We supply serving-line equipment to school and staff canteens. Caterers ask us for a touchless counter-top dispenser that drops a portion of margarine on bread held under it.

1. Portions: 5 to 10 g, within 1 g, delivered within 2 s of the bread being in place.
2. Supply of spread: 2 kg film packs, cylinders 136 mm across and 152 mm long. Our packer will fit an outlet to your drawing. No more than 10% of a pack may be left over.
3. Spread: chilled, with a yield stress of up to 7 kPa. Block butter is not needed.
4. Cold: the spread stays at 8 °C or below, right up to the outlet, in a 23 °C room.
5. Bread: slices up to 150 mm across, centred under the outlet, with 80 mm of free height for bread and hand above anything that stands below.
6. Counter space: 300 mm wide, 500 mm deep without the cord and 600 mm high. One person carries it, so 16 kg at most without spread.
7. Safety: nothing that a finger can reach at the outlet presses harder than 10 N. The underside withstands an upward push of 150 N. Opening the machine to change the pack stops every moving part that hands can then reach.
8. Hygiene: whatever touches food complies with EC 1935/2004. Parts that food soils come off by hand for washing.
9. Pack change: one canteen worker, five minutes, no tools.
10. Power: our standard 24 V, 120 W adapter with a 5.5 x 2.5 mm barrel plug.
11. Volume and cost: 300 a year, at a unit cost of up to €1,900. Tooling for the whole product may cost €40,000.

The designer's answer:

## What 7 kPa asks of the machine

The 136 mm pack goes into a 140 mm bore, so each millimetre of stroke moves 15.4 ml. A 10 g portion takes 0.7 mm.

The outlet goes under the pack. Ahead of it, the outlet would carry the foot 162 mm forward and make the machine about 565 mm deep. A tube therefore leads the spread down and back: about 230 mm of 25 mm bore, then 25 mm of 14 mm bore. Wall drag is 4 x length / bore, or 44 kPa per kPa of yield stress. On the piston that is 680 N, and I allow 800 N with bends and entry. With 600 N for wiper and film, 7 kPa needs 800 x 7 + 600 = 6.2 kN. An 18 mm tube would waste less but need about 8 kN.

| Choice | Taken | Rejected, and why |
| --- | --- | --- |
| Moving the spread | Piston on the whole pack | Gear pump: food-wetted joints to wash. Peristaltic pump: 6.2 kN on this bore is 4 bar, too much for a soft hose |
| Drive layout | Turning nut, motor below, belt | Motor in line behind the screw: 208 + 226 + 104 = 538 mm deep |
| Screw | Trapezoidal 16 x 4 | Ball screw: runs back under pressure, so needs a brake |
| Portion cut | Swinging wire | Valve in the nozzle: another part in the food |
| Large covers | Vacuum-formed ABS | Injection moulding: five large moulds would exceed €40,000 |

## From a small stepper to 7.5 kN

At a thread friction of 0.15, the screw takes 1.75 N m per kN: 10.8 N m for 6.2 kN. The stepper gives 0.33 N m at dosing speed. A 20:1 gearhead and a 20:48 belt make 48:1, and at 87% efficiency 13.8 N m reaches the nut. That is 7.9 kN, and I rate the feed at 7.5 kN. Without the belt's reduction it would give about 3.3 kN. Dosing runs at 0.65 mm/s and the return at 2 mm/s, so that the ram is back in 80 s.

The thread locks itself, since its friction exceeds its slope of 0.09. Two 10 mm rods keep the screw from turning. Their washers and collars are the end stops.

## Keeping the thrust out of the covers

A stall can put 11.5 kN on the ram. Four tie rods close the loop between bulkhead and outlet cap. Their M6 ends see 11,500 / 4 / 20.1 = 143 MPa. Two angular contact bearings carry the nut's hub, and eight M4 screws hold their housing at 1.44 kN each. The sleeve sees 7.5 bar; at its 2 mm groove floors that is 0.75 x 70 / 2 = 26 MPa.

## A wire within a finger's reach

A servo swings a 0.3 mm wire through 60° across the nozzle's face. Ten times the yield stress on the wire's shadow is 14 x 0.3 x 0.07 = 0.3 N, so cutting needs little torque. A clutch of two ball plungers slips at 0.05 N m, whatever the servo does. The guard's mouth begins 15 mm from the pivot, but a fingertip can reach in past its edge to the bow's hub, where the worst push is 0.05 / 0.006 = 8.3 N. Stock plungers of 4 to 9 N would slip at 0.12 N m and press there with 20 N. These have springs of 1.7 to 3.8 N, made to order: 0.12 x 1.7 / 4 = 0.05 N m.

## Cold down to the nozzle

A chilled pack with a warm tube would fail the brief. A 60 W thermoelectric module cools the aluminium sleeve. Heat pipes carry the cold to a link below, which cools an aluminium well round the tube. Acetal seats hold the sleeve off the frame, and foam wraps sleeve, link and well. A fan blows the waste heat out at the rear.

Tube and nozzle are welded to the pack and thrown away with it, so the food path has no joint to wash.

## What the main pieces are made of

| Pieces | Material | Process and what it asks |
| --- | --- | --- |
| Nose, hood, shells, foot cover | ABS, 3 mm | Vacuum forming: draft, stepped overlaps |
| Cup | PP | Injection moulding: even 2 mm wall |
| Column, cutter deck, switch brackets | Stainless 304 | Laser and brake: inside radius of one thickness |
| Base, tray, rear panel | Aluminium 5052 | Laser; tray and panel also bent |
| Bulkhead, outlet cap, pusher | Aluminium 6061 | Laser or milling from plate |
| Housing, sleeve | Aluminium 6061 | Turning |
| Hub, screw, tie rods, cutter shaft | Stainless 303 | Turning from bar |
| Feed nut | Phosphor bronze | Turning |
| Piston, front plate, sleeve seat | Acetal | Turning, milling |
| Wiper | Silicone | Moulding |
| Cold well | Aluminium 6063 | Sawn from tube, then milled |

Motor, servo, bearings, belt, pulleys, switches, display, cooling module, heat sink and fan are bought. At 300 a year this spends tooling money only on forming tools and small moulds.

## Wiring, building, washing

The main board stands in the column. Beside the outlet, the bread sensor and a red lamp lean 19° and aim at the outlet's axis 100 mm above the counter, where the bread is held. Cables pass the tray through two bushes, and none crosses a driven joint. The display gets its supply through spring contacts, so the nose pulls straight off. That also opens a reed switch, whose relay cuts both drives.

Base, column, motor and tray go together first. The feed follows as one unit, then belt, cooler, front plate, cutter deck, rear panel and covers. To change a pack, staff first draw the ram back with a jog switch on the rear panel, because it cannot move once the nose is off. Then they pull off the nose and the foam cover, undo four knobs and slide off the cap. The new nozzle snaps into the cutter deck. Thumb screws free the guard, and a thumb nut frees the bow that holds the wire. For washing, the jog switch runs the piston to the sleeve's mouth, where a suction cup twists it off once nose and cap are away.

## Check against the brief

| Target | Verdict |
| --- | --- |
| 5 to 10 g within 1 g | To be tested by weighing |
| 2 s | To be tested: 1.1 s feed and 0.2 s cut leave 0.7 s for sensing, for easing off and for making that up at the next portion |
| 10% left over | To be tested: 117 ml in the outlet and 15 ml ahead of the piston, of 2.2 l, is 6%, and the crumpled film's folds may hold back up to 88 ml more |
| 7 kPa | To be tested: 6.2 of 7.5 kN counts the yield stress alone, and flow at 10 ml/s adds drag. The feed can overcome 8.6 kPa at the wall: measure the thrust while dosing, and widen the tube if it takes more |
| 8 °C | Missed in the last 20 mm of nozzle, 3 ml, which is not chilled. Elsewhere to be tested; I estimate under 7 °C. An aluminium collar that comes off by hand for washing must carry the well's cold down to the nozzle's face, and hold the nozzle in a wider fork, as the deck's leaves only 0.1 mm round it. Work out its room above the wire, and its drip, and measure the spread at the outlet |
| Bread 150 mm, 80 mm free | Met: 90 mm from outlet to column, 97 mm from cup to guard screws |
| 300 x 500 x 600 mm | Met: 266 x 443 x 519 mm |
| 16 kg | Met on estimate: budget 12.2 kg, and the pieces may add up to 14 kg |
| 10 N at a finger | To be tested: by calculation up to 0.05 / 0.006 = 8.3 N, at the bow's hub, if a fingertip reaches in past the mouth's edge. Test that push, and that the wire still cuts spread |
| 150 N upward | Met at the guard: about 110 MPa in the deck, whose steel yields at 205, and 9 MPa in the acetal strip beside the guard's mouth, which bears about 65. The machine lifts first. Not shown for the 3 mm ABS shells, whose edges are free at the middle seam, nor for the nose's chin: work out both, and prop them from the frame if they are too weak |
| Drives stop when opened | Met, in hardware: the relay cuts feed and cutter. The fan runs on, out of reach behind the heat sink's 120 mm long channels |
| EC 1935/2004 | To be tested: HDPE outlet and stainless wire need declarations, and so do bow, guard and cup, which spread soils |
| Washing by hand | Missed in part: cup, guard, bow and piston come off, but the cutter shaft's end and the deck's underside are wiped in place. A loose plate under the deck, with a sleeve round the shaft down to the bow, and a closed thumb nut must cover both; work out their room round the bow, and the plate's openings for nozzle and bread sensor |
| Pack change in 5 minutes | To be tested; the ram's return takes 80 s |
| 24 V, 120 W | To be tested; I estimate 100 W |
| Cost | Not costed: neither €1,900 a unit nor €40,000 for tooling is shown, and both need quotes before release. Formed covers, laser-cut sheet and bought drives serve it |

Weak spots: I estimate 180 MPa in the bulkhead at rated thrust. A full stall would bring it to about 275 MPa, the alloy's yield, and the encoder sees a stall only once the load is on. The bulkhead must grow from 12 to 15 mm, which gives 275 x (12 / 15)² = 176 MPa; work out the room behind it. A finger can still touch the wire. It presses with up to 0.05 / 0.0195 = 2.6 N, at its inner end: try it on a skin substitute, and make it thicker if it cuts. There is no emergency stop: the risk assessment must settle whether the rocker switch at the rear will do, or one must be added in front. The packer must tool the outlet tube, which is not priced.

Four things hold up release:

1. Clutch and wire must be tried, on a skin substitute and in spread.
2. Collar, wider fork, plate and closed nut are not yet in the model below. Fit them together, as they share the room round the bow.
3. The bulkhead is still 12 mm thick in the model, and the push on shells and chin is not worked out.
4. Unit cost and tooling need quotes.

design.py (build123d, millimetres) builds the pieces and their assembly, and ends with product, the parts list, where each made piece names the folder of its shop programs. Its other words: bodies: what moves as one, the first standing still; joins: how the copies of a body hold; joints: a tree, each at 0 in the pose drawn; holds_by: the pair that keeps a setting, or hand, or load; stops: copies that meet at the end of a range; couples: gears, screws, belts and cables; followers: pushed along until they touch; cables: drawn only; order: each copy with the way it comes from, and how far; show: about six seconds of the product at work; comes_out: pulls right out; in_place: wound, tied or threaded where it sits; yearly: how many are made in a year; spec: the ratings, loads, sizes and flows of such a product; turn: leaves its place by turning; lead: screwed in along its way; drives: what moves each axis; tools: tool points with their payload. Part 1 of 4:

FILE: design.py
import math
from bisect import bisect
from functools import cache
from itertools import accumulate

from build123d import *


# Touchless spread dispenser. The origin lies on the counter under the outlet, and the nose points to -y.

# ---- Covers: vacuum-formed, each edge stepped over the next
WALL, LAP, DRAFT = 3, 3.5, 0.05  # LAP: the step where one cover lies over another
HEAD_HALF, HEAD_TOP, HEAD_BOTTOM, OVAL_N = 108, 514, 161, 2.1  # OVAL_N: 2 would be an ellipse
SHOULDER_Z, CHIN_Z = 365, 250  # the flanks are straight between these
REAR_Y, SHELL_FRONT_Y, SHELL_TOP, SEAM = 230, -96, 356, 0.3
SKIRT_Z, CROWN_Z, STEP_Z, EAVES_Z, CHEEK_Z, CHEEK_H = 338, 353, 357, 362, 347.5, 22.5  # the hood's skirt, and the nose's step over it
NOSE_RIM_Y, NOSE_STEP_Y, NOSE_ROOT_Y, NOSE_TIP_Y, NOSE_APEX_Z = -73, -99, -105, -208, 360
NOSE_N = (4.5, 2.8)  # fullness of the dome, across and along
COLUMN_Y, COLUMN_CORNER, THROAT_R, INSTEP_R = 90, 20, (46, 14), (30, 46)  # radii at the seam and at the flank
FLARE, FLARE_Z = 15, 190  # the column widens toward the base
PAD_H, BASE_T, BASE_R, BASE_Y, BASE_REAR_HALF, BASE_TAPER = 3, 5, 133, -35, 125, 3
BASE_TOP, EDGE_BREAK = PAD_H + BASE_T, 0.3  # EDGE_BREAK: on cut edges that a hand meets
TRIM_Z = BASE_TOP + SEAM  # the covers end just over the base plate
FOOT_TOP, FOOT_R, FOOT_REAR_Y, FOOT_EDGE, TOE_Y = 31, 131, 39, 19, 26
CUP_SKIRT_R, CUP_RIM_R, CUP_DISH_R, CUP_H, CUP_WALL = 52, 47.5, 41.5, 26, 2
SEAT_D, SEAT_DEPTH = 44, 4  # the cup's seat
SCREEN_Z, SCREEN_W, SCREEN_H, SCREEN_R, RECESS_Y = 305, 100, 61, 3, -197
BEZEL, BEZEL_OPENING, PANE = (124, 80, 1.5), (91, 53), (104, 66, 1.5)
FOOT_SCREWS = [(98, -8), (-98, -8)]
SIDE_SCREWS = [(HEAD_HALF, -53, 256), (HEAD_HALF, 209, 329), (109, 218, 88)]  # the last one lies in a dimple
NOSE_SEAT_X, NOSE_SCREW_Y, LATCH_Z, NOSE_SCREW_PITCH = 105.5, -122, 319, 94
NOSE_SCREWS = [(NOSE_SCREW_Y, LATCH_Z + side * NOSE_SCREW_PITCH / 2) for side in (1, -1)]
HOOD_SCREW_X, HOOD_SCREW_Y, HOOD_SEAT_Z, DIMPLE_SEAT, WELL_SLOPE = 54, 99, 488, 11, 0.12

# ---- Frame
SHEET, FRAME, TRAY_T = 1.5, 2, 3  # brackets, column, and the aluminium tray; every bend's inside radius is one thickness
CLEAR = {3: 3.4, 4: 4.5, 5: 5.5, 6: 6.6}  # holes for screws
CLINCH = {3: (4.2, 6.3, 1.5), 4: (5.4, 7.9, 2), 5: (6.4, 8.7, 2), 6: (8.7, 11, 4)}  # self-clinching nuts: hole, body, height
INSIDE = HEAD_HALF - WALL
PANEL_Y = REAR_Y - SHEET
WEB_Y, COLUMN_HALF, TAB_HALF, LIP_HALF, TRAY_Z = 122, 76, 98, 96, 270
TRAY_TOP = TRAY_Z + TRAY_T
COLUMN_SCREWS = [(x, y) for x in (87, -87) for y in (148, 204)]
PANEL_SCREWS = [(x, z) for x in (88, -88) for z in (40, 240)]
PADS = [(70, -130), (-70, -130), (112, 217), (-112, 217)]
TRAY_GROMMETS, WEB_GROMMET = [(-48, 165), (52, 165)], (-55, 205)
TRAY_CLIPS, CLIP_RISE = [(86, -20), (86, 92)], 7
SOCKET_AT, ROCKER_AT, JOG_AT = (-45, 170), (45, 170), (45, 135)
VENT_W, INLET_Z, INLET_L, INLET_PITCH, EXHAUST_PITCH = 4, 75, 60, 8, 6
POST_X, POST_Y, POST_DEPTH, LATCH_X, LATCH_GAP = 101, -106, 40, 92, 4.5
PIN_DROP, MAGNET_Z, SLOT = 26, LATCH_Z + 44, (5, 14)  # the nose stands on a pin below, and a magnet holds it above
PIN_Z = LATCH_Z - PIN_DROP
POST_SCREWS = [(90, POST_Y + POST_DEPTH / 2 + side * 7) for side in (1, -1)]

# ---- Feed: the chamber, 140 by 161, holds 2.48 l, and a 2 kg film pack, 136 by 152, takes 2.2; 10 g are 0.7 of the stroke
FEED_Z, STROKE, BORE, SLEEVE_D, SLEEVE_L, CAP_Y = 360, 160, 140, 146, 175, -148
SLEEVE_PLAY, SLEEVE_FLAT, BARREL_D, SLEEVE_COLLAR, SLEEVE_MOUTH = 0.3, 1, 148, (149, 3), (141.8, 3)  # collar and mouth: diameter and length
PLATE_Y, PLATE_T, PLATE_HALF = -138, 10, 83
PLATE_REAR = PLATE_Y + PLATE_T
TIE, TIE_D, TIE_HOLE, TIE_ENDS, LEAD_IN = 64, 8, 6.2, (44, 24), 0.4
TIE_R, TIES = TIE * math.sqrt(2), [(x, z) for z in (TIE, -TIE) for x in (TIE, -TIE)]
END_GAP, PISTON_D, PISTON_T, PUSHER_T, PUSHER_W, WASHER_T = 1, BORE - 1, 12, 12, 80, 3  # the collars stop the piston END_GAP short of the cap
PISTON_Y = CAP_Y + END_GAP + STROKE
PUSHER_Y = PISTON_Y + PISTON_T
WIPER_Z, WIPER_D, WIPER_W, WIPER_SQUEEZE = 3, BORE - 9, 4, 0.3
SOCKET_D, SOCKET_DEPTH, LOCK_Z, LOCK_D, PIN_D, PIN_L, DETENT_X, DIMPLE_D = 22, 9.5, 6.8, 32, 4, 30, 24, 2.4  # the piston's bayonet
SCREW_D, LEAD, SCREW_L, SPIGOT_D, SPIGOT_L = 16, 4, 189, 12, 21
DRIVE_PIN_D, DRIVE_PIN_L = 5, 40  # ISO 8752: it keeps the screw from turning in the pusher, and draws the ram back
PITCH_D, SCREW_ROOT, NUT_BORE, NUT_ROOT, FLANK, BACKLASH = 14, 11.5, 12, 16.5, 15, 0.14  # ISO 2904 Tr16 x 4
SCREW_COLLAR, RELIEF_D, RELIEF_L = 2.5, 11.3, 1.5 * LEAD  # a plain collar bears on the pusher, and the thread runs out in a relief behind it
SCREW_Y = PUSHER_Y + PUSHER_T
ROD_X, ROD_D, ROD_PLAY, ROD_L, ROD_HOLE, COLLAR_L, FLAG_D, FLAG_L = 54, 10, 0.05, 174, 17, 10, 19, 6
STOP_D = 17  # washers and collars land on the bushes' flanges, where the bulkhead backs them
ROD_Y = SCREW_Y + WASHER_T
BULKHEAD_Y, BULKHEAD_T, BULKHEAD_HALF = ROD_Y + 1, 12, TIE + 10
BULKHEAD_REAR = BULKHEAD_Y + BULKHEAD_T
TIE_L = BULKHEAD_Y - PLATE_REAR
REST_R, REST_T, REST_FLOOR, REST_DEPTH = 80, 18, 3, 4  # the sleeve's seat on the bulkhead
BULKHEAD_SCREWS, PLATE_SCREW_X = [(x, BULKHEAD_Y + BULKHEAD_T / 2) for x in (TIE, -TIE)], 36
BEARING_Y, BEARING_BORE, BEARING_D, BEARING_W = BULKHEAD_REAR + 3, 30, 62, 16  # 7206, a matched pair back to back
HOUSING_D, HOUSING_FLANGE_D, HOUSING_FLANGE_T, HOUSING_PCD = 70, 88, 6, 80
HOUSING_SPREAD = 6  # its screws stand in pairs toward the tie rods, so many degrees either side, and leave the bulkhead's necks whole
HUB_Y, HUB_L, NUT_D, NUT_L, NUT_FLANGE_D, NUT_FLANGE_T, NUT_PCD = 46, 77, 24, 24, 52, 6, 43
KEY_Y, KEY_W, KEY_H, KEY_L, KEY_DEPTH = 98.5, 8, 7, 18, 4  # DIN 6885 A
BELT_Y, BELT_PITCH, BELT_W, BELT_TEETH, HUB_TEETH, MOTOR_TEETH, CENTRES = 102, 5, 15, 85, 48, 20, 125.5  # HTD 5M
PULLEY_W, PULLEY_RIM, MOTOR_HUB_D, MOTOR_HUB_L = BELT_W + 2, 1.5, 22, 6  # only the motor's pulley has flanges: the slack belt slides on to the hub's
MOTOR_Z, MOTOR_PLATE_T, MOTOR_SLIDE = FEED_Z - CENTRES, 3, 8
GEARHEAD_L, STEPPER_L, ENCODER_L, MOTOR_PILOT, MOTOR_PCD, MOTOR_SHAFT_D, MOTOR_SHAFT_L = 44, 48, 12, 26, 34, 10, 26  # the face of a 42 mm precision gearhead
MOTOR_KEY, MOTOR_KEY_Z, MOTOR_KEY_DEPTH = (18, 3, 3), 13.5, 1.8  # DIN 6885 A: length, width and height
MOTOR_SLOTS = [(x, z) for x in (34, -34) for z in (14, -14)]
FLAG_Y, TRIP = ROD_Y + ROD_L + COLLAR_L, 4  # the flag's rear edge at home; each switch trips TRIP before its stop, and stays on up to it
SENSOR_YS = (FLAG_Y - FLAG_L - STROKE + TRIP, FLAG_Y - TRIP)  # empty and home switches
SENSOR_BRACKET_Z, SENSOR_BRACKET_W, SENSOR_FEET, SENSOR_SLIDE, PROBE_L = 320, 15, (14, 26), 2, 50
PROBE_Z = FEED_Z - FLAG_D / 2 - 1

# ---- Outlet: each pack comes with its tube and nozzle welded on, and they are thrown away with it
CAP_HALF, CAP_T, CAP_RIM, BOSS_W, BOSS_H, BOSS_FILLET, KNOB_D, KNOB_H = 77, 10, 4, 34, 29, 11, 25, 14
SPOUT_DROP, SPOUT_FLANGE_D, SPOUT_FLANGE_T = 50, 48, 0.8
TUBE_D, TUBE_BORE, TUBE_ELBOW, TUBE_BEND, TUBE_SLOPE, TUBE_RUN_Z, TUBE_END_Z = 27, 25, 14, 45, 11, 218, 206  # its run falls to TUBE_RUN_Z over the nozzle
GROOVE = TUBE_D + 0.4  # width and depth of the tube's bed in the cap
SPOUT_Z, TUBE_Y = FEED_Z - SPOUT_DROP, CAP_Y - GROOVE / 2
NOZZLE_Z, NOZZLE_D, NOZZLE_FACE, NOZZLE_FLANGE_D, NOZZLE_WAY, OUTLET_D = 180, 17, 15, 25, 28, 14  # NOZZLE_WAY: its way into deck and guard
FORK_PLAY, FORK_CATCH = 0.1, 0.3  # round the nozzle in the deck's fork, and by how much each side of the throat holds it back
PACK_SWITCH_AT, PACK_SWITCH_Y = (-49, 286), CAP_Y + CAP_RIM + 0.8  # it sees the cap's rim

# ---- Cutter
PIVOT_Y, SWEEP, WIRE_D, WIRE_PRESS = 35, 60, 0.3, 0.4  # the nozzle's face presses the wire down by WIRE_PRESS
CUTTER_T, CUTTER_HUB, CUTTER_NECK, BOW_SPAN, BOW_RIM = 1.2, 12, 5, 24, 4
CUTTER_Z = NOZZLE_Z + WIRE_PRESS - WIRE_D
DECK_Z, DECK_T, DECK_HALF, DECK_YS = 190, FRAME, 62, (-36, 34, 49)  # front, end of the legs, rear
DECK_SCREWS = [(side * (DECK_HALF + 11), y) for side in (1, -1) for y in (-26, 24)]
SERVO_L, SERVO_W, SERVO_AXIS, SERVO_EAR_T, SERVO_REACH = 40.4, 20, 10.1, 2.5, 12.9  # standard servo case; its spline ends SERVO_REACH under the ears
SERVO_HOLES = [(x, y) for x in (34.85, -14.65) for y in (5, -5)]
SHAFT_D, SHAFT_FLATS, SHAFT_HEAD_D, SHAFT_HEAD_L = 5.95, (2.1, 2.5), 20, 9.5  # the flats: from the axis
CLUTCH_PCD, CLUTCH_GAP, CLUTCH_HOLE, HORN_WEB = 14, 0.2, 2, 2
BALL_D, BALL_STROKE = 2.5, 0.8  # of an M4 ball plunger
BALL_Z = CLUTCH_GAP - math.sqrt(BALL_D**2 - CLUTCH_HOLE**2) / 2  # its centre, as it sits in the horn's hole
BLOCK_Z, BLOCK_X, BLOCK_W, BLOCK_FLOOR, BLOCK_SCREW_XS = DECK_Z + DECK_T, (-19, 39), 22, 22, (14, 33)
BLOCK_H = BLOCK_FLOOR + 1 + SHAFT_HEAD_L + CLUTCH_GAP + HORN_WEB + SERVO_REACH
SHAFT_L = BLOCK_Z + BLOCK_FLOOR + 1 - CUTTER_Z
GUARD, GUARD_Y, GUARD_Z, GUARD_FLOOR, GUARD_BEVEL = (102, 75, 8), 9.5, 164, 8, 8  # width, length and corner; the bevels follow the head's chin
GUARD_H = DECK_Z - GUARD_Z
GUARD_MOUTH, GUARD_MOUTH_X = (64, 40, 12), -4  # all of the wire's way, and the sensor's beam, lie over it
ROOM_XS, ROOM_YS, ROOM_R, ROOM_CHAMFER, ROOM_NIB = (-39, 47.5), (-21, 44.5), 6.5, 20, (-10.5, 22, 3)  # the right wall and the nib stop the bow
GUARD_SCREWS, GUARD_POST, NUT_ROOM = [(39, -18), (-18, 37)], (7.1, 20), (18, 5)  # post and room: diameter and length
OPENING = (GUARD[0] + 2, GUARD[1] + 2, GUARD[2] + 1)
BREAD_Z, EYE_TILT, EYE_RANGE = 100, 19, 113  # bread sensor and red lamp look aslant at the outlet's axis, where the bread is held
EYE_BOARD, EYE_BOARD_HOLES, EYES, EYE_PLUG_X = (28, 46), [(-8, 18), (-8, -18)], [(8, -7), (9, 4)], -8.5  # on the board
EYE_WINDOW, EYE_SEAT, EYE_SEAT_PITCH, EYE_BOSS_D = (23, 12), (66, 12, 4.2), 56, 7  # window and seat: length, width and thickness

# ---- Cooler: the sleeve round the pack and the well round its tube are one cold body of aluminium, held in acetal and wrapped in foam
SADDLE_W, SADDLE_L, SADDLE_TOP, GASKET_W, GASKET_T = 44, 56, 79, 50, 6
FOAM_T, FOAM_L, FOAM_WINDOW, FOAM_SLIT = 10, BULKHEAD_Y - REST_T - PLATE_REAR, 18, (26, 4)  # window and slit reach so many degrees from the top
MODULE_Y, MODULE_W, MODULE_T, SINK_W, SINK_L, SINK_FLOOR, FAN_T, FAN_PITCH = PLATE_REAR + FOAM_L / 2, 40, 4, 60, 120, 5, 25, 50
SINK_Z = FEED_Z + SADDLE_TOP + MODULE_T
FAN_Y, FAN_Z = MODULE_Y + SINK_L / 2 + FAN_T, SINK_Z + SINK_W / 2
DUCT_D, DUCT_WALL, DUCT_L, DUCT_COLLAR_D, DUCT_COLLAR_T = 63, 1.8, PANEL_Y - FAN_Y - 0.5, 73, 15
CUTOUT_AT = (-SINK_W / 2, MODULE_Y, SINK_Z + 5)
SINK_SCREWS, KEY_HOLE, SINK_BUSH_T, SINK_SPRING_T = [(x, y) for x in (14, -14) for y in (24, -24)], 8.5, 1.5, 0.5
THERMISTOR_D, THERMISTOR_L, THERMISTOR_DROP = 3, 10, 3.5
THERMISTOR_AT = (SADDLE_W / 2, MODULE_Y, FEED_Z + SADDLE_TOP - THERMISTOR_DROP)
PIPE_W, PIPE_T, PIPE_ARC, PIPE_PITCH = 8.3, 2, 172, 16  # flattened heat pipes lead from the link under the sleeve up to the saddle
PIPE_YS = [MODULE_Y + k * PIPE_PITCH for k in (-1, 0, 1)]
LINK_W, LINK_L, LINK_WINDOW, LINK_SCREWS, LINK_HOLE = 20, 70, 8, (24, -24), 12  # the window reaches so many degrees from the bottom
WELL_W, WELL_H, WELL_WALL, WELL_Z, WELL_YS, WELL_MITRE = 34, 60, 3, 200, (-163, 15), 25  # rectangular tube; its mitred front lies at WELL_YS[0] at half height
WELL_TOP, WELL_NOTCH_Y, WELL_SLOT, WELL_PROBE_Y = WELL_Z + WELL_H, -124, NOZZLE_D + 1, 5
JACKET_Z, JACKET_TOP, JACKET_REAR, JACKET_NOTCH_Y, JACKET_SLIT, FOAM_DRAFT = BLOCK_Z + 0.3, TRAY_Z - 0.5, 23.5, -132, 3, 0.6
JACKET_FRONT, JACKET_LEAN = CAP_Y + CAP_RIM, 3  # from here at its top the jacket's front leans out, so that its mould shuts on a slope
COVER_T, COVER_WALL, COVER_FOOT, DAM_TOP, DAM_T = 10, 6, 191.2, 188, 5

# ---- Main board and display
BOARD, BOARD_Z, BOARD_T, BOARD_Y = (130, 110), 130, 1.6, WEB_Y + 10
BOARD_HOLES = [(x, z) for x in (60, -60) for z in (50, -50)]
DISPLAY_HOLES = [(x, z) for x in (57, -57) for z in (34, -34)]
PLUGS = {"supply": (-50, -42), "cooler": (-30, -42), "motor": (-12, -45), "encoder": (5, -45), "fan": (20, -45), "thermistor": (32, -45), "display": (47, -45), "cover": (-58, -20),
         "pack": (-58, -5), "servo": (-58, 11), "eye": (-58, 30), "home": (58, -20), "empty": (58, -3), "jog": (58, 14), "well": (58, 31)}  # on the board, y down

UP, DOWN, AFT, FORE, RIGHT, LEFT = (0, 0, 1), (0, 0, -1), (0, 1, 0), (0, -1, 0), (1, 0, 0), (-1, 0, 0)
STAND, HANG = (Align.CENTER, Align.CENTER, Align.MIN), (Align.CENTER, Align.CENTER, Align.MAX)


def at(x, y, z, way=UP, turn=0):
    """A place whose z points that way."""
    return Location(Plane((x, y, z), x_dir=AFT if way[0] else RIGHT, z_dir=way)) * Rotation(0, 0, turn)


def across(y, z=0):
    """The plane across the machine at y, seen from the front, with its origin at height z."""
    return Plane((0, y, z), x_dir=RIGHT, z_dir=FORE)


def circle_of(d, count, start=0):
    return [(d / 2 * math.cos(a), d / 2 * math.sin(a)) for a in (math.radians(start + 360 * k / count) for k in range(count))]


def polar(r, angle):
    return r * math.cos(math.radians(angle)), r * math.sin(math.radians(angle))


def spaced(points, count):
    """count + 1 points at even steps along a polyline."""
    run = [0, *accumulate(math.dist(a, b) for a, b in zip(points, points[1:]))]
    spots = [(min(bisect(run, s := run[-1] * k / count), len(run) - 1), s) for k in range(count + 1)]
    return [tuple(a + (b - a) * (s - run[i - 1]) / (run[i] - run[i - 1]) for a, b in zip(points[i - 1], points[i])) for i, s in spots]


def shape(*corners):
    """A flat polygon; a third number rounds its corner."""
    face = Face(Wire.make_polygon([c[:2] for c in corners]))
    for x, y, radius in (c for c in corners if len(c) > 2):
        face = face.fillet_2d(radius, [face.vertices().sort_by_distance((x, y, 0))[0]])
    return face if face.normal_at().Z > 0 else -face


def mirrored(*half):
    """The corners of a right half, followed by those of the left."""
    return [*half, *[(-c[0], *c[1:]) for c in half[::-1]]]


def bent(*line, t=SHEET):
    """The section of a sheet bent at right angles: one face follows the line, and the metal lies to its left."""
    ways = [(Vector(b) - Vector(a)).normalized() for a, b in zip(line, line[1:])]
    lefts = [Vector(-w.Y, w.X) * t for w in ways]
    far = [Vector(line[0]) + lefts[0], *[Vector(p) + a + b for p, a, b in zip(line[1:], lefts, lefts[1:])], Vector(line[-1]) + lefts[-1]]
    radii = [(), *[(2 * t, t) if a.cross(b).Z > 0 else (t, 2 * t) for a, b in zip(ways, ways[1:])], ()]
    return shape(*[(*p, *r[:1]) for p, r in zip(line, radii)], *[(p.X, p.Y, *r[1:]) for p, r in zip(far, radii)][::-1])


def section(*corners):
    """Half the section of a turned piece, as (radius, z), from corners (diameter, z); a third number chamfers the corner."""
    points, out = [Vector(c[0] / 2, c[1]) for c in corners], []
    for k, (corner, p) in enumerate(zip(corners, points)):
        out += [p + (q - p).normalized() * corner[2] for q in (points[k - 1], points[(k + 1) % len(points)])] if len(corner) > 2 else [p]
    return [(round(p.X, 4), round(p.Y, 4)) for p in out]


def turned(half):
    with BuildPart() as blank:
        with BuildSketch(Plane.XZ):
            add(shape(*half))
        revolve(axis=Axis.Z)
    return blank.part


# ======== Covers


def arch(half, rise, count=16):
    """Points of half the oval, from (half, 0) over (0, rise) to (-half, 0)."""
    fine = [(half * math.copysign(abs(math.cos(t)) ** (2 / OVAL_N), math.cos(t)), rise * math.sin(t) ** (2 / OVAL_N)) for t in (k * math.pi / 400 for k in range(1, 400))]
    return spaced([(half, 0), *fine, (-half, 0)], count)


def oval(y, grow=0.0, size=1.0):
    """Points round the head at y, grown by so much and scaled about the nose's apex: first the crown, then the chin."""
    crown = [(x, SHOULDER_Z + z) for x, z in arch(HEAD_HALF + grow, HEAD_TOP - SHOULDER_Z + grow)]
    chin = [(-x, CHIN_Z - z) for x, z in arch(HEAD_HALF + grow, CHIN_Z - HEAD_BOTTOM + grow)]
    return [Vector(x * size, y, NOSE_APEX_Z + (z - NOSE_APEX_Z) * size) for x, z in crown + chin]


def hoop(points):
    """The closed line through an oval's points."""
    crown, chin = points[: len(points) // 2], points[len(points) // 2 :]
    curve = lambda p, way: Edge.make_spline(p, [Vector(0, 0, w * (p[1] - p[0]).length) for w in (way, -way)], parameters=list(range(len(p))), scale=False)
    return Wire([curve(crown, 1), Edge.make_line(crown[-1], chin[0]), curve(chin, -1), Edge.make_line(chin[-1], crown[0])])


def oblong(y, z, width, height, corner):
    """A rounded rectangle across the head at y, centred at height z."""
    face = Face.make_rect(width, height, across(y, z))
    return face.fillet_2d(corner, face.vertices()).outer_wire()


def dimple(floor, way, floor_d, inset, slope, depth=12):
    """The cone of a formed dimple; inset gives the same cone on the far side of the wall."""
    r = floor_d / 2 + inset * (math.hypot(1, slope) - slope)
    return Solid.make_cone(r, r + slope * (depth + inset), depth + inset, Plane(Vector(floor) - Vector(way) * inset, z_dir=way))


def rounded(body, inset, edges):
    """The sheet turns about these edges of its tool, so that the outer face is round there."""
    return body if inset else body.fillet(WALL + 0.8, edges)


@cache
def nose_body(inset, past=0):
    """The nose as a solid, inset from its outer face; past lengthens its rim."""
    back, depth = inset * 0.27, NOSE_ROOT_Y - NOSE_TIP_Y
    profile = [(math.cos(t) ** (2 / NOSE_N[0]), depth * math.sin(t) ** (2 / NOSE_N[1])) for t in (k * math.pi / 4000 for k in range(1995))]
    rows = [oval(NOSE_ROOT_Y - d, 0, r / HEAD_HALF) for r, d in spaced([(f * (HEAD_HALF - DRAFT * d), d) for f, d in profile], 22)]
    inward = lambda i, k: (rows[i + 1][k] - rows[i - 1][k]).cross((rows[i][(k + 1) % len(rows[i])] - rows[i][k]).normalized() + (rows[i][k] - rows[i][k - 1]).normalized()).normalized()
    middle = [[p + inward(i, k) * inset for k, p in enumerate(rows[i])] for i in range(1, len(rows) - 1)]
    root = oval(NOSE_ROOT_Y + back, -inset)
    dome = Solid.make_loft([hoop(row) for row in (root, *middle, [p + Vector(AFT) * inset for p in rows[-1]])])
    flare = DRAFT * (NOSE_RIM_Y + past - NOSE_STEP_Y)
    rim = Solid.make_loft([hoop(row) for row in (root, oval(NOSE_STEP_Y + back, LAP - inset), oval(NOSE_RIM_Y + past, LAP - inset + flare))], ruled=True)
    # a second step on each cheek passes over the hood's skirt
    cheeks = [(NOSE_STEP_Y - 12 + 0.41 * inset, -2), (NOSE_STEP_Y - 2 + 0.41 * inset, 2 * LAP + 1), (NOSE_RIM_Y + past, 2 * LAP + 1 + flare)]
    half = CHEEK_H / 2 - 0.41 * inset
    outline = lambda x: mirrored((x - 12, -half - 12), (x, -half), (x, half), (x - 12, half + 12))
    step = Solid.make_loft([(across(y, CHEEK_Z) * shape(*outline(HEAD_HALF + out - inset))).outer_wire() for y, out in cheeks], ruled=True)
    recess = Solid.make_loft([oblong(y, SCREEN_Z, SCREEN_W + 2 * g, SCREEN_H + 2 * g, 2.5 + g) for y, g in ((RECESS_Y + inset, 1 + 0.6 * inset), (RECESS_Y - 12, 7 + 1.1 * inset))], ruled=True)
    seats = [dimple((side * NOSE_SEAT_X, y, z), (side, 0, 0), DIMPLE_SEAT, inset, 2, 3) for side in (1, -1) for y, z in NOSE_SCREWS]
    body = dome.fuse(rim).fuse(step).cut(recess, *seats).solid()
    return rounded(body, inset, [e for e in body.edges() if recess.shell().distance_to(e @ 0.5) < 0.01 and max((e @ 0).Y, (e @ 1).Y) < RECESS_Y - 1])


def make_nose():
    with BuildPart() as nose:
        add(nose_body(0))
        add(nose_body(WALL, 5), mode=Mode.SUBTRACT)
        with BuildSketch(across(RECESS_Y + WALL + 1, SCREEN_Z)):
            RectangleRounded(SCREEN_W, SCREEN_H, SCREEN_R)
        extrude(amount=WALL + 2, mode=Mode.SUBTRACT)
        with Locations(*[at(side * NOSE_SEAT_X, y, z, (side, 0, 0)) for side in (1, -1) for y, z in NOSE_SCREWS]):
            Hole(CLEAR[5] / 2, WALL + 1)
    return nose.part


def arcs(points):
    """Arcs through the points of a curve, three at a time."""
    for k in range(0, len(points) - 2, 2):
        ThreePointArc(*points[k : k + 3])


@cache
def hood_body(inset, past=0):
    """The hood as a solid, inset from its outer face, and longer by past at its ends and its skirt."""
    half, drop = HEAD_HALF - inset, inset * 0.27
    crown = [(x, max(CROWN_Z + z, EAVES_Z - drop)) for x, z in arch(half, HEAD_TOP - CROWN_Z - inset)]
    skirt = [(half, EAVES_Z - drop), (half + LAP, STEP_Z - drop), (half + LAP + DRAFT * (STEP_Z - SKIRT_Z + past), SKIRT_Z - past)]
    with BuildPart() as hood:
        with BuildSketch(across(REAR_Y + past)):
            with BuildLine():
                arcs(crown)
                Polyline(*mirrored(*skirt))
            make_face()
        extrude(amount=REAR_Y - SHELL_FRONT_Y + 2 * past)
        add([dimple((side * HOOD_SCREW_X, HOOD_SCREW_Y, HOOD_SEAT_Z), UP, DIMPLE_SEAT, inset, WELL_SLOPE, 25) for side in (1, -1)], mode=Mode.SUBTRACT)
    return rounded(hood.solid(), inset, [e for e in hood.edges() if e.geom_type == GeomType.BSPLINE and abs(e.center().Y - HOOD_SCREW_Y) < 10 and e.center().Z > HOOD_SEAT_Z + 1])


def make_hood():
    with BuildPart() as hood:
        add(hood_body(0))
        add(hood_body(WALL, 5), mode=Mode.SUBTRACT)
        with Locations(*[(side * HOOD_SCREW_X, HOOD_SCREW_Y, HOOD_SEAT_Z) for side in (1, -1)]):
            Hole(CLEAR[4] / 2, WALL + 1)
    return hood.part


def flare(z):
    """How much wider than the head the column is on each side at that height."""
    return FLARE * (max(FLARE_Z - z, 0) / (FLARE_Z - BASE_TOP)) ** 2.5


def throat(x, spread=0):
    """A side shell's C-shaped outline at x: under the head, down the column and out along the foot. spread carries it on over the flat flank."""
    f = max(x, 0) / HEAD_HALF
    corner = 1 - math.sqrt(1 - f**10)
    under = CHIN_Z - (CHIN_Z - HEAD_BOTTOM) * (1 - f**OVAL_N) ** (1 / OVAL_N) + DRAFT * min(x, 0) + spread
    front = COLUMN_Y + DRAFT * x / 2 + COLUMN_CORNER * corner + spread
    foot = FOOT_TOP - LAP - DRAFT * x / 2 - FOOT_EDGE * corner - spread / 3
    upper, lower = [a + (b - a) * f**3 for a, b in (THROAT_R, INSTEP_R)]
    turn = [k * math.pi / 40 for k in range(21)]
    line = [(SHELL_FRONT_Y - 40, under), *[(front - upper + upper * math.sin(t), under - upper + upper * math.cos(t)) for t in turn],
            *[(front - lower + lower * math.cos(t), foot + lower - lower * math.sin(t)) for t in turn], (TOE_Y - 20, foot)]
    return [Vector(x * (1 + flare(z) / HEAD_HALF), y, z) for y, z in spaced(line, 56)]


@cache
def side_face(inset):
    """The right side shell's face before it is trimmed, inset from the outer one."""
    rows = [throat(x) for x in (-36, -24, -12)] + [throat(polar(HEAD_HALF, a)[1]) for a in range(0, 91, 6)] + [throat(HEAD_HALF, s) for s in range(12, 145, 12)]
    near = lambda i, k: rows[min(max(i, 0), len(rows) - 1)][min(max(k, 0), len(rows[0]) - 1)]
    inward = lambda i, k: (near(i + 1, k) - near(i - 1, k)).cross(near(i, k + 1) - near(i, k - 1)).normalized()
    curves = [Edge.make_spline([p + inward(i, k) * inset for k, p in enumerate(row)], parameters=list(range(len(row)))) for i, row in enumerate(rows)]
    return Shell.make_loft([Wire([curve]) for curve in curves]).face()


SHELL_TRIM = [(TOE_Y, TRIM_Z), (REAR_Y, TRIM_Z), (REAR_Y, SHELL_TOP), (SHELL_FRONT_Y, SHELL_TOP), (SHELL_FRONT_Y, 100), (TOE_Y, 100)]


@cache
def make_right_shell():
    outer, inner = side_face(0), side_face(WALL)
    rims = [Face.make_surface_from_curves(a, b) for a, b in zip(outer.edges(), inner.edges())]
    with BuildPart() as shell:
        add(Solid(Shell([outer, inner, *rims])).fix())
        with BuildSketch(Plane.YZ.offset(SEAM)):
            add(shape(*SHELL_TRIM))
        extrude(amount=BASE_R, mode=Mode.INTERSECT)
        with BuildSketch(Plane((0, GUARD_Y, HEAD_BOTTOM))):  # opening under the outlet
            RectangleRounded(*OPENING)
        extrude(amount=20, both=True, mode=Mode.SUBTRACT)
        add(dimple(SIDE_SCREWS[2], RIGHT, DIMPLE_SEAT, WALL, 1, 0.6))
        add(dimple(SIDE_SCREWS[2], RIGHT, DIMPLE_SEAT, 0, 1), mode=Mode.SUBTRACT)
        with Locations(*[at(*p, RIGHT) for p in SIDE_SCREWS]):
            Cylinder(CLEAR[5] / 2, 4 * WALL, mode=Mode.SUBTRACT)
    return shell.part


def make_left_shell():
    with BuildPart() as shell:
        add(mirror(make_right_shell(), Plane.YZ, mode=Mode.PRIVATE))
    return shell.part


def plan(radius, rear_y):
    """The foot's D-shaped outline, which narrows toward the rear."""
    x, y = polar(radius, BASE_TAPER)
    rear = x - (rear_y - BASE_Y - y) * math.tan(math.radians(BASE_TAPER))
    with BuildSketch() as outline:
        with BuildLine():
            ThreePointArc((-x, BASE_Y + y), (0, BASE_Y - radius), (x, BASE_Y + y))
            Polyline(*mirrored((x, BASE_Y + y), (rear, rear_y)))
        make_face()
    return outline.sketch


@cache
def foot_body(inset, past):
    """The foot cover as a solid, inset from its outer face, and longer by past at its rear and its rim."""
    with BuildPart() as foot:
        with BuildSketch(Plane.XY.offset(BASE_TOP - past)):
            add(plan(FOOT_R - inset + DRAFT * past, FOOT_REAR_Y + past))
        extrude(amount=FOOT_TOP - inset - BASE_TOP + past, taper=math.degrees(math.atan(DRAFT)))
        fillet([e for e in foot.edges().group_by(Axis.Z)[-1] if e.center().Y < FOOT_REAR_Y - 10], FOOT_EDGE - inset)
        add(dimple((0, 0, FOOT_TOP - SEAT_DEPTH), UP, SEAT_D, inset, 0.2), mode=Mode.SUBTRACT)
    return rounded(foot.solid(), inset, foot.faces().sort_by(Axis.Z)[-1].inner_wires()[0].edges())


def make_foot_cover():
    with BuildPart() as cover:
        add(foot_body(0, 5))
        add(foot_body(WALL, 10), mode=Mode.SUBTRACT)
        split(bisect_by=Plane.XY.offset(TRIM_Z))
        split(bisect_by=across(FOOT_REAR_Y))
        with Locations(*[(x, y, FOOT_TOP) for x, y in FOOT_SCREWS]):
            Hole(CLEAR[5] / 2, WALL + 1)
    return cover.part


CUP_TOP = [(0, 4), (29, 4, 16), (CUP_DISH_R, CUP_H, 3), (CUP_RIM_R, CUP_H, 3), (CUP_SKIRT_R, 1), (CUP_SKIRT_R, 0)]
CUP_UNDER = [(CUP_SKIRT_R - CUP_WALL, 0), (CUP_RIM_R - 1.7, CUP_H - CUP_WALL, 1), (CUP_DISH_R + 1.2, CUP_H - CUP_WALL, 1), (30.2, 4 - CUP_WALL, 18), (0, 4 - CUP_WALL)]


def make_cup():
    with BuildPart() as cup:
        with BuildSketch(Plane.XZ):
            add(shape(*CUP_TOP, *CUP_UNDER))
            add(shape((SEAT_D / 2 - 1.7, 3), (SEAT_D / 2 - 1.4, 0.5 - SEAT_DEPTH), (SEAT_D / 2 - 0.3, 0.5 - SEAT_DEPTH), (SEAT_D / 2, 3)))  # the ring that finds the seat
        revolve(axis=Axis.Z)
    return cup.part


def base_outline():
    with BuildSketch() as outline:
        add(plan(BASE_R, WEB_Y))
        add(shape(*mirrored((BASE_REAR_HALF, 0), (BASE_REAR_HALF, REAR_Y + 1, 3))))
    return outline.sketch


def make_base_plate():
    with BuildPart() as base:
        with BuildSketch(Plane.XY.offset(PAD_H)):
            add(base_outline())
        extrude(amount=BASE_T)
        chamfer(base.faces().filter_by(Plane.XY).edges(), EDGE_BREAK)
        for d, places in ((6, COLUMN_SCREWS), (5, FOOT_SCREWS)):
            with Locations(*[at(x, y, PAD_H, DOWN) for x, y in places]):
                CounterSinkHole(CLEAR[d] / 2, 1.12 * d, counter_sink_angle=90)
    return base.part


def make_bezel():
    with BuildPart() as bezel:
        with BuildSketch():
            RectangleRounded(*BEZEL[:2], 5)
            RectangleRounded(*BEZEL_OPENING, 1, mode=Mode.SUBTRACT)
            with Locations(*DISPLAY_HOLES):
                Circle(CLINCH[3][0] / 2, mode=Mode.SUBTRACT)
        extrude(amount=BEZEL[2])
    return bezel.part


def make_pane():
    with BuildPart() as pane:
        with BuildSketch():
            RectangleRounded(*PANE[:2], 2)
        extrude(amount=PANE[2])
    return pane.part


# ======== Frame


def make_column():
    """A hat section with feet and top tabs turned outward."""
    with BuildPart() as column:
        with BuildSketch(Plane.XY.offset(BASE_TOP + 2 * FRAME)):
            add(bent(*mirrored((-LIP_HALF, PANEL_Y), (FRAME - COLUMN_HALF, PANEL_Y), (FRAME - COLUMN_HALF, WEB_Y + FRAME))[::-1], t=FRAME))
        extrude(amount=TRAY_Z - BASE_TOP - 4 * FRAME)
        for side in (1, -1):
            with BuildSketch(across(PANEL_Y - 15)):
                add(bent(*[(side * x, z) for x, z in ((TAB_HALF, TRAY_Z), (COLUMN_HALF - FRAME, TRAY_Z), (COLUMN_HALF - FRAME, BASE_TOP), (TAB_HALF, BASE_TOP))][::side], t=FRAME))
            extrude(amount=PANEL_Y - WEB_Y - 31)
        with BuildSketch(Plane.YZ):  # hand holes
            with Locations(((WEB_Y + PANEL_Y) / 2, (BASE_TOP + TRAY_Z) / 2)):
                with GridLocations(0, 116, 1, 2):
                    RectangleRounded(66, 100, 12)
        extrude(amount=COLUMN_HALF + 1, both=True, mode=Mode.SUBTRACT)
        with BuildSketch(across(WEB_Y + FRAME)):
            with Locations((0, TRAY_Z)):
                RectangleRounded(48, 2 * (TRAY_Z - MOTOR_Z + 26), 3)  # the motor passes here
            with Locations((0, 106)):
                RectangleRounded(100, 164, 12)
            with Locations(WEB_GROMMET):
                Circle(10)
            with Locations(*[(x, MOTOR_Z + z) for x, z in MOTOR_SLOTS]):
                Circle(CLINCH[4][0] / 2)
            with Locations(*[(x, BOARD_Z + z) for x, z in BOARD_HOLES]):
                Circle(CLINCH[3][0] / 2)
        extrude(amount=FRAME, mode=Mode.SUBTRACT)
        with Locations(*[at(x, PANEL_Y, z, AFT) for x, z in PANEL_SCREWS]):
            Hole(CLINCH[4][0] / 2, FRAME)
        with Locations(*COLUMN_SCREWS):
            Hole(CLINCH[6][0] / 2)
    return column.part


TRAY_NUTS_UNDER = [(side * x, y) for side in (1, -1) for x, y in POST_SCREWS] + [(x, y) for y in SENSOR_YS for x in SENSOR_FEET]
PLATE_SCREWS = [(side * PLATE_SCREW_X, PLATE_Y + PLATE_T / 2) for side in (1, -1)]


def make_tray():
    """The head's floor, with both long edges turned down. It roofs cutter and sensor."""
    with BuildPart() as tray:
        with BuildSketch(across(PANEL_Y - 1.5)):
            add(bent(*mirrored((TRAY_T - INSIDE, TRAY_Z - 22), (TRAY_T - INSIDE, TRAY_Z)), t=TRAY_T))
        extrude(amount=PANEL_Y - 1.5 - SHELL_FRONT_Y)
        with BuildSketch(Plane.XY.offset(TRAY_Z)):
            add(shape(*mirrored((INSIDE - 2 * TRAY_T, 0), (INSIDE - 2 * TRAY_T, POST_Y, 2), (66, POST_Y, 6), (PLATE_SCREW_X + 10, PLATE_Y - 2, 4))))
        extrude(amount=TRAY_T)
        with BuildSketch(Plane.XY.offset(TRAY_Z)):
            half = LINK_W / 2 + FOAM_T + 2
            add(shape(*mirrored((half + 6, PLATE_Y - 2), (half, PLATE_REAR - 3), (half, MODULE_Y + LINK_L / 2 + FOAM_T + 2, 5))))  # the cold link slides in here
            with Locations((0, BELT_Y - 5)):
                RectangleRounded(100, 40, 8)  # the belt passes here
            with Locations((0, 165)):
                RectangleRounded(56, 70, 12)  # the cooler draws its air from the column through here
            with Locations(*TRAY_GROMMETS):
                Circle(10)
            for d, places in ((CLEAR[6], COLUMN_SCREWS), (CLEAR[5], BULKHEAD_SCREWS), (CLEAR[4], PLATE_SCREWS), (CLINCH[4][0], TRAY_NUTS_UNDER + DECK_SCREWS)):
                with Locations(*places):
                    Circle(d / 2)
        extrude(amount=TRAY_T, mode=Mode.SUBTRACT)
        with Locations(at(0, *SIDE_SCREWS[0][1:], RIGHT)):
            Cylinder(CLINCH[5][0] / 2, 2 * HEAD_HALF, mode=Mode.SUBTRACT)
    return tray.part


VENTS = [*[(k * INLET_PITCH, INLET_Z, INLET_L) for k in range(-7, 8)],  # place and length between centres: fresh air enters below,
         *[(k * EXHAUST_PITCH, FAN_Z, 2 * round(math.sqrt((DUCT_D / 2 - VENT_W) ** 2 - (k * EXHAUST_PITCH) ** 2))) for k in range(-4, 5)]]  # and the duct blows out above


def panel_outline():
    half = INSIDE - 0.5
    crown = [(x, CROWN_Z + z) for x, z in arch(half, HEAD_TOP - CROWN_Z - WALL - 0.5)]
    foot = [(half + flare(z) - 0.1, z) for z in (120, 60, BASE_TOP + 0.5)]
    with BuildSketch() as outline:
        with BuildLine():
            arcs(crown)
            for side in (1, -1):
                Line((side * half, CROWN_Z), (side * half, FLARE_Z))
                Spline((side * half, FLARE_Z), *[(side * x, z) for x, z in foot])
            Line(*mirrored(foot[-1]))
        make_face()
    return outline.sketch


def make_rear_panel():
    # closes the back; its four tabs take the side shells' rear screws. On the outer face, outline and vents are chamfered by EDGE_BREAK after bending
    with BuildPart() as panel:
        with BuildSketch(across(REAR_Y)):
            add(panel_outline())
            for x, z, length in VENTS:
                with Locations((x, z)):
                    SlotCenterToCenter(length, VENT_W, rotation=90, mode=Mode.SUBTRACT)
            with Locations(*PANEL_SCREWS):
                Circle(CLEAR[4] / 2, mode=Mode.SUBTRACT)
            with Locations(SOCKET_AT):
                Circle(6.1, mode=Mode.SUBTRACT)
            with Locations(ROCKER_AT, JOG_AT):
                Rectangle(19.2, 13, mode=Mode.SUBTRACT)
            with Locations(*[(side * (x - WALL + 5), z) for side in (1, -1) for x, y, z in SIDE_SCREWS[1:]]):
                RectangleRounded(20, 24, 0.9, mode=Mode.SUBTRACT)  # reliefs beside the tabs
        extrude(amount=SHEET)
        for x, y, z in SIDE_SCREWS[1:]:
            with BuildSketch(Plane.XY.offset(z - 10)):
                for side in (1, -1):
                    add(bent(*[(side * (x - WALL), y - 9), (side * (x - WALL), REAR_Y), (side * (x - WALL - 8), REAR_Y)][::side]))
            extrude(amount=20)
            with Locations(at(0, y, z, RIGHT)):
                Cylinder(CLINCH[5][0] / 2, 2 * x, mode=Mode.SUBTRACT)
    return panel.part


def make_hood_bridge():
    """A saddle for the air duct on the upper tie rods; its two arms take the hood's screws."""
    top, half = HOOD_SEAT_Z - WALL, HOOD_SCREW_X + 6.5
    with BuildPart() as bridge:
        with BuildSketch(Plane.YZ):
            add(bent((HOOD_SCREW_Y + 8, top), (BULKHEAD_REAR, top), (BULKHEAD_REAR, top - 12)))
        extrude(amount=half, both=True)
        with BuildSketch(across(BULKHEAD_REAR + SHEET, FEED_Z + TIE)):
            rise = top - 12 - FEED_Z - TIE
            add(shape(*mirrored((half, rise + 4), (half, rise), (TIE + 9, 12, 10), (TIE + 9, -9, 4), (TIE - 9, -9, 4), (TIE - 18, 2, 10))))
            with Locations((TIE, 0), (-TIE, 0)):
                Circle(CLEAR[6] / 2, mode=Mode.SUBTRACT)
        extrude(amount=SHEET)
        with BuildSketch(across(HOOD_SCREW_Y + 8, FAN_Z)):
            Circle(DUCT_D / 2 + 0.3)
            with Locations((0, 15)):
                Rectangle(76, 18)
        extrude(amount=HOOD_SCREW_Y, mode=Mode.SUBTRACT)
        with Locations(*[(side * HOOD_SCREW_X, HOOD_SCREW_Y, top) for side in (1, -1)]):
            Hole(CLINCH[4][0] / 2, SHEET)
    return bridge.part


def make_latch_post():
    """A channel with a foot, alike at both flanges so that it serves either side. The origin lies on the tray, at the machine's middle."""
    half = POST_DEPTH / 2
    with BuildPart() as post:
        with BuildSketch(Plane.XY.offset(2 * SHEET)):
            add(bent((LATCH_X - 7, -half), (POST_X, -half), (POST_X, half), (LATCH_X - 7, half)))
        extrude(amount=MAGNET_Z + 8 - TRAY_TOP - 2 * SHEET)
        with BuildSketch(across(half - 6)):
            add(bent((POST_SCREWS[0][0] - 7, 0), (POST_X, 0), (POST_X, 10)))
        extrude(amount=POST_DEPTH - 12)
        with BuildSketch(across(0, -TRAY_TOP)):
            with Locations(*[(LATCH_X, z) for z in (PIN_Z, MAGNET_Z)]):
                Circle(CLEAR[3] / 2)
            with Locations((LATCH_X, LATCH_Z)):
                Rectangle(*SLOT)
        extrude(amount=half, both=True, mode=Mode.SUBTRACT)
        with Locations(*[(x, y - POST_Y - half, SHEET) for x, y in POST_SCREWS]):
            Hole(CLEAR[4] / 2, SHEET)
    return post.part


def make_nose_bracket():
    """An angle of magnetic stainless steel, alike above and below its middle so that it serves either cheek."""
    x, y = NOSE_SEAT_X - WALL, POST_Y - LATCH_GAP
    with BuildPart() as bracket:
        with BuildSketch():
            add(bent((x, NOSE_SCREW_Y - 8), (x, y), (LATCH_X - 7, y)))
        extrude(amount=NOSE_SCREW_PITCH / 2 + 8, both=True)
        with BuildSketch(across(y, -LATCH_Z)):
            with Locations(*[(LATCH_X, LATCH_Z + side * PIN_DROP) for side in (1, -1)]):
                Circle(2.65)
            with Locations((LATCH_X, LATCH_Z)):
                Rectangle(*SLOT)
        extrude(amount=SHEET, mode=Mode.SUBTRACT)
        with Locations(*[at(x, y, z - LATCH_Z, RIGHT) for y, z in NOSE_SCREWS]):
            Hole(CLINCH[5][0] / 2, SHEET)
    return bracket.part


PIN_TIP, PIN_CONE, PIN_HOLE = 25, 6, 6.5
GUIDE_PIN = section((3, 0), (8, 0, 0.3), (8, LATCH_GAP, 0.3), (5, LATCH_GAP), (5, PIN_TIP - PIN_CONE), (1.5, PIN_TIP), (0, PIN_TIP), (0, PIN_HOLE), (3, PIN_HOLE))


def make_guide_pin():
    return turned(GUIDE_PIN)


def make_switch_bracket():
    """A Z that holds a proximity switch under the right guide rod. The origin lies on the tray, at the machine's middle."""
    top = SENSOR_BRACKET_Z - TRAY_TOP
    with BuildPart() as bracket:
        with BuildSketch(across(0)):
            add(bent((SENSOR_FEET[0] - 7, 0), (ROD_X - 16, 0), (ROD_X - 16, top), (ROD_X + 10, top)))
        extrude(amount=SENSOR_BRACKET_W / 2, both=True)
        with BuildSketch():
            with Locations(*[(x, 0) for x in SENSOR_FEET]):
                SlotCenterToCenter(SENSOR_SLIDE, CLEAR[4], rotation=90)  # these set where the switch trips
        extrude(amount=SHEET, mode=Mode.SUBTRACT)
        with Locations((ROD_X, 0)):
            Hole(4.1)
    return bracket.part


# ======== Feed; the plates lie on z = 0 with the feed's axis at their origin

HOUSING_SCREWS = [place for side in (-1, 1) for place in circle_of(HOUSING_PCD, 4, 45 + side * HOUSING_SPREAD)]
NUT_SCREWS = circle_of(NUT_PCD, 4, 45)
FLOOR = TRAY_TOP - FEED_Z


def make_bulkhead():
    edge = BULKHEAD_HALF
    with BuildPart() as bulkhead:
        with BuildSketch():
            add(shape(*mirrored((30, -edge, 15), (TIE - 12, FLOOR), (edge, FLOOR), (edge, edge, 8))))
            Circle(HOUSING_D / 2, mode=Mode.SUBTRACT)
        extrude(amount=BULKHEAD_T)
        for d, places in ((TIE_HOLE, TIES), (ROD_D + 2, [(ROD_X, 0), (-ROD_X, 0)]), (4, HOUSING_SCREWS)):
            with Locations(*places):
                Hole(d / 2)
        with Locations(*[at(x, FLOOR, BULKHEAD_T / 2, FORE) for x, y in BULKHEAD_SCREWS]):
            Hole(5 / 2, 15)
        mouths = bulkhead.edges().filter_by(GeomType.CIRCLE).filter_by(lambda e: e.is_closed and e.radius > ROD_D / 2)
        chamfer(mouths, LEAD_IN)
    return bulkhead.part


PACK_SWITCH_HOLE = (PACK_SWITCH_AT[0], PACK_SWITCH_AT[1] - FEED_Z)


def plate_outline():
    return shape(*mirrored((PLATE_HALF, FLOOR, PLATE_HALF - TIE), (PLATE_HALF, PLATE_HALF, PLATE_HALF - TIE)))


def make_front_plate():
    """It bears the sleeve's front and holds it back by its collar; being acetal, it keeps the cold from the frame."""
    with BuildPart() as plate:
        with BuildSketch():
            add(plate_outline())
        extrude(amount=PLATE_T)
        Hole((SLEEVE_D + SLEEVE_PLAY) / 2)
        Cylinder(SLEEVE_COLLAR[0] / 2 + SLEEVE_PLAY, SLEEVE_COLLAR[1], align=STAND, mode=Mode.SUBTRACT)
        for d, places in ((TIE_HOLE, TIES), (8, [PACK_SWITCH_HOLE])):
            with Locations(*places):
                Hole(d / 2)
        with Locations(*[at(x, FLOOR, PLATE_T / 2, FORE) for x, y in PLATE_SCREWS]):
            Hole(4 / 2, 11)
    return plate.part


REST_POCKET, REST_HOLES = BORE + 1, [(NUT_FLANGE_D + 6, 0), (20, ROD_X), (20, -ROD_X)]


def rest_outline():
    with BuildSketch() as outline:
        Circle(REST_R)
        for turn in (45, -45):
            SlotCenterToCenter(2 * TIE_R, 18, rotation=turn)
        fillet([v for v in outline.vertices() if abs(math.hypot(v.X, v.Y) - REST_R) < 0.01 and min(abs(v.X), abs(v.Y)) > 1], 7)
    return outline.sketch


def rest_socket():
    with BuildSketch() as socket:
        Circle((SLEEVE_D + SLEEVE_PLAY) / 2)
        split(bisect_by=Plane((0, SLEEVE_FLAT - (SLEEVE_D + SLEEVE_PLAY) / 2, 0), z_dir=AFT))
    return socket.sketch


def make_sleeve_seat():
    """It hangs on the tie rods, keys the sleeve's rear end by its flat, and shuts room air out of the bore."""
    with BuildPart() as seat:
        with BuildSketch():
            add(rest_outline())
        extrude(amount=REST_T)
        with BuildSketch(Plane.XY.offset(REST_T)):
            add(rest_socket())
        extrude(amount=-REST_DEPTH, mode=Mode.SUBTRACT)
        with Locations((0, 0, REST_T)):
            Hole(REST_POCKET / 2, REST_T - REST_FLOOR)
        for d, x in REST_HOLES:
            with Locations((x, 0)):
                Hole(d / 2)
        with Locations(*TIES):
            Hole((TIE_D + 0.2) / 2)
    return seat.part


TIE_ROD = section((0, -TIE_ENDS[0]), (6, -TIE_ENDS[0], 0.7), (6, 0), (TIE_D, 0), (TIE_D, TIE_L), (6, TIE_L), (6, TIE_L + TIE_ENDS[1], 0.7), (0, TIE_L + TIE_ENDS[1]))


def make_tie_rod():
    return turned(TIE_ROD)

SEAT_Z = BEARING_Y - BULKHEAD_REAR
SEAT_END = SEAT_Z + 2 * BEARING_W
HOUSING_SPIGOT, CIRCLIP_GROOVE = 6, (65, 2.15)  # DIN 472 62 x 2
HOUSING = section((BEARING_D, -HOUSING_SPIGOT, 0.8), (HOUSING_D - 0.04, -HOUSING_SPIGOT, 0.8), (HOUSING_D - 0.04, 0), (HOUSING_FLANGE_D, 0, 0.3), (HOUSING_FLANGE_D, HOUSING_FLANGE_T, 0.3), (HOUSING_D, HOUSING_FLANGE_T), (HOUSING_D, SEAT_END + 4, 0.5),
                  (55, SEAT_END + 4, 0.5), (55, SEAT_END), (BEARING_D, SEAT_END), (BEARING_D, SEAT_Z), (CIRCLIP_GROOVE[0], SEAT_Z),
                  *[(d, SEAT_Z - CIRCLIP_GROOVE[1]) for d in (CIRCLIP_GROOVE[0], BEARING_D)])  # H7 seat


def make_bearing_housing():
    with BuildPart() as housing:
        add(turned(HOUSING))
        with Locations(*HOUSING_SCREWS):
            Hole(CLEAR[4] / 2)
    return housing.part


HUB_SEAT, HUB_THREAD = BEARING_Y - HUB_Y, BELT_Y + PULLEY_W / 2 + 1 - HUB_Y
HUB_BORE, HUB_FLANGE_T, HUB_RELIEF = 18, 7, (27.6, 3)  # the bore holds the thread's store of grease
HUB = section((NUT_D, 0, 0.5), (NUT_FLANGE_D, 0, 0.5), (NUT_FLANGE_D, HUB_FLANGE_T, 0.5), (37, HUB_FLANGE_T), (37, HUB_SEAT), (BEARING_BORE + 0.01, HUB_SEAT),
              *[(d, HUB_THREAD - HUB_RELIEF[1]) for d in (BEARING_BORE + 0.01, HUB_RELIEF[0])], (HUB_RELIEF[0], HUB_THREAD),
              (BEARING_BORE, HUB_THREAD), (BEARING_BORE, HUB_L, 1), (HUB_BORE, HUB_L, 0.5), (HUB_BORE, NUT_L + 0.5), (NUT_D, NUT_L + 0.5))  # k6 seat; thread M30 x 1.5


def make_hub():
    with BuildPart() as hub:
        add(turned(HUB))
        with Locations(*[(x, y, HUB_FLANGE_T) for x, y in NUT_SCREWS]):
            Hole(4 / 2, HUB_FLANGE_T)
        with BuildSketch(Plane((BEARING_BORE / 2 - KEY_DEPTH, 0, KEY_Y - HUB_Y), x_dir=UP, z_dir=RIGHT)):
            SlotOverall(KEY_L + 0.2, KEY_W)
        extrude(amount=KEY_H, mode=Mode.SUBTRACT)
    return hub.part


def groove_width(d, inside):
    return LEAD / 2 + (PITCH_D - d if inside else d - PITCH_D) * math.tan(math.radians(FLANK)) + (0 if inside else BACKLASH)


def grooves(inside, start, end):
    """The feed thread's groove, turn by turn; the first turn starts on the x axis."""
    ds = (NUT_BORE - 1, NUT_ROOT) if inside else (SCREW_ROOT, SCREW_D + 1)
    profile = Plane.XZ * shape(*[(d / 2, side * groove_width(d, inside) / 2) for side in (1, -1) for d in ds[::side]])
    turn = Solid.sweep(profile, Wire([Edge.make_helix(LEAD, LEAD, PITCH_D / 2)]), is_frenet=True)
    return [turn.moved(Location((0, 0, z))) for z in range(start, end + LEAD, LEAD)]


FEED_NUT = section((NUT_BORE, -NUT_FLANGE_T, 2.5), (NUT_FLANGE_D, -NUT_FLANGE_T, 0.5), (NUT_FLANGE_D, 0, 0.3), (NUT_D - 0.04, 0), (NUT_D - 0.04, NUT_L, 0.5), (NUT_BORE, NUT_L, 2.5))
SCREW_START = LEAD
NUT_START = SCREW_START - 3 * LEAD // 2 + SCREW_Y - HUB_Y


def make_feed_nut():
    with BuildPart() as nut:
        add(turned(FEED_NUT))
        add(grooves(True, NUT_START, NUT_L), mode=Mode.SUBTRACT)
        with Locations(*NUT_SCREWS):
            Hole(CLEAR[4] / 2)
    return nut.part


RELIEF_SPAN = (SCREW_COLLAR, SCREW_COLLAR + RELIEF_L)
FEED_SCREW = section((0, -SPIGOT_L), (SPIGOT_D - 0.04, -SPIGOT_L, 0.5), (SPIGOT_D - 0.04, 0), (SCREW_D, 0, 0.3), (SCREW_D, SCREW_COLLAR), *[(RELIEF_D, z) for z in RELIEF_SPAN],
                     (SCREW_D, RELIEF_SPAN[1] + (SCREW_D - RELIEF_D) / 2), (SCREW_D, SCREW_L, 2.5), (0, SCREW_L))
DRIVE_PIN_Z, LOCK_PIN_Z = -PUSHER_T / 2, PISTON_Y + LOCK_Z - SCREW_Y
SCREW_PINS = [(DRIVE_PIN_D, DRIVE_PIN_Z), (PIN_D, LOCK_PIN_Z)]


def make_feed_screw():
    with BuildPart() as screw:
        add(turned(FEED_SCREW))
        add(grooves(False, SCREW_START, SCREW_L), mode=Mode.SUBTRACT)
        for d, z in SCREW_PINS:
            with Locations(at(0, 0, z, AFT)):
                Cylinder(d / 2, SCREW_D, mode=Mode.SUBTRACT)
    return screw.part


def make_pusher():
    with BuildPart() as pusher:
        with BuildSketch():
            add(shape(*mirrored((14, -PUSHER_W / 2, 20), (ROD_X + 9, -9, 7), (ROD_X + 9, 9, 7), (14, PUSHER_W / 2, 20))))
        extrude(amount=PUSHER_T)
        Hole(SPIGOT_D / 2)
        with Locations(at(ROD_X, 0, 0, DOWN), at(-ROD_X, 0, 0, DOWN)):
            CounterSinkHole(CLEAR[6] / 2, 6.72, counter_sink_angle=90)
        with Locations((DETENT_X, 0)):
            Hole(4 / 2)
        with Locations(at(0, 0, PUSHER_T / 2, AFT)):
            Cylinder(DRIVE_PIN_D / 2, PUSHER_W, mode=Mode.SUBTRACT)
    return pusher.part


GUIDE_ROD = section((6, 0, 0.4), (ROD_D - ROD_PLAY, 0, 0.5), (ROD_D - ROD_PLAY, ROD_L, 0.5), (6, ROD_L, 0.4), (6, ROD_L - ROD_HOLE), (0, ROD_L - ROD_HOLE), (0, ROD_HOLE), (6, ROD_HOLE))
STOP_COLLAR = section((CLEAR[6], 0), (STOP_D, 0, 0.3), (STOP_D, COLLAR_L - FLAG_L), (FLAG_D, COLLAR_L - FLAG_L), (FLAG_D, COLLAR_L, 0.3), (13.5, COLLAR_L), (CLEAR[6], COLLAR_L - 3.45))  # the switches see its flange


def make_guide_rod():
    return turned(GUIDE_ROD)


def make_stop_collar():
    return turned(STOP_COLLAR)


LOCK_SPAN = (LOCK_Z - PIN_D / 2 - 0.1, LOCK_Z + PIN_D / 2 + 0.1)
PISTON = section((0, 0), (PISTON_D, 0, 0.5), (PISTON_D, WIPER_Z), (WIPER_D, WIPER_Z), (WIPER_D, WIPER_Z + WIPER_W), (PISTON_D, WIPER_Z + WIPER_W), (PISTON_D, PISTON_T, 2), (SOCKET_D, PISTON_T, 0.5),
                 (SOCKET_D, LOCK_SPAN[1]), (LOCK_D, LOCK_SPAN[1]), (LOCK_D, LOCK_SPAN[0]), (SOCKET_D, LOCK_SPAN[0]), (SOCKET_D, PISTON_T - SOCKET_DEPTH), (0, PISTON_T - SOCKET_DEPTH))


def lock_slot():
    with BuildSketch() as slot:
        RectangleRounded(LOCK_D, PIN_D + 2, 2.1)
    return slot.sketch


def make_piston():
    """Its face is closed and smooth for the pack's film. It goes over the screw's front pin, and a suction cup turns it a quarter, until the ball plunger clicks."""
    with BuildPart() as piston:
        add(turned(PISTON))
        with BuildSketch(Plane.XY.offset(LOCK_Z)):
            add(lock_slot())
        extrude(amount=PISTON_T, mode=Mode.SUBTRACT)
        with Locations(*[(side * DETENT_X, 0, PISTON_T) for side in (1, -1)]):
            Cone(0, DIMPLE_D / 2, DIMPLE_D / 2, align=HANG, mode=Mode.SUBTRACT)
    return piston.part


WIPER = section((WIPER_D, 0), (BORE - 2, 0), *[(BORE + 2 * WIPER_SQUEEZE, z) for z in (0.5, 1)], (BORE - 2.6, 2.4), (BORE - 2.6, WIPER_W), (WIPER_D, WIPER_W))  # the lip is drawn into the sleeve that it presses on


def make_wiper():
    return turned(WIPER)
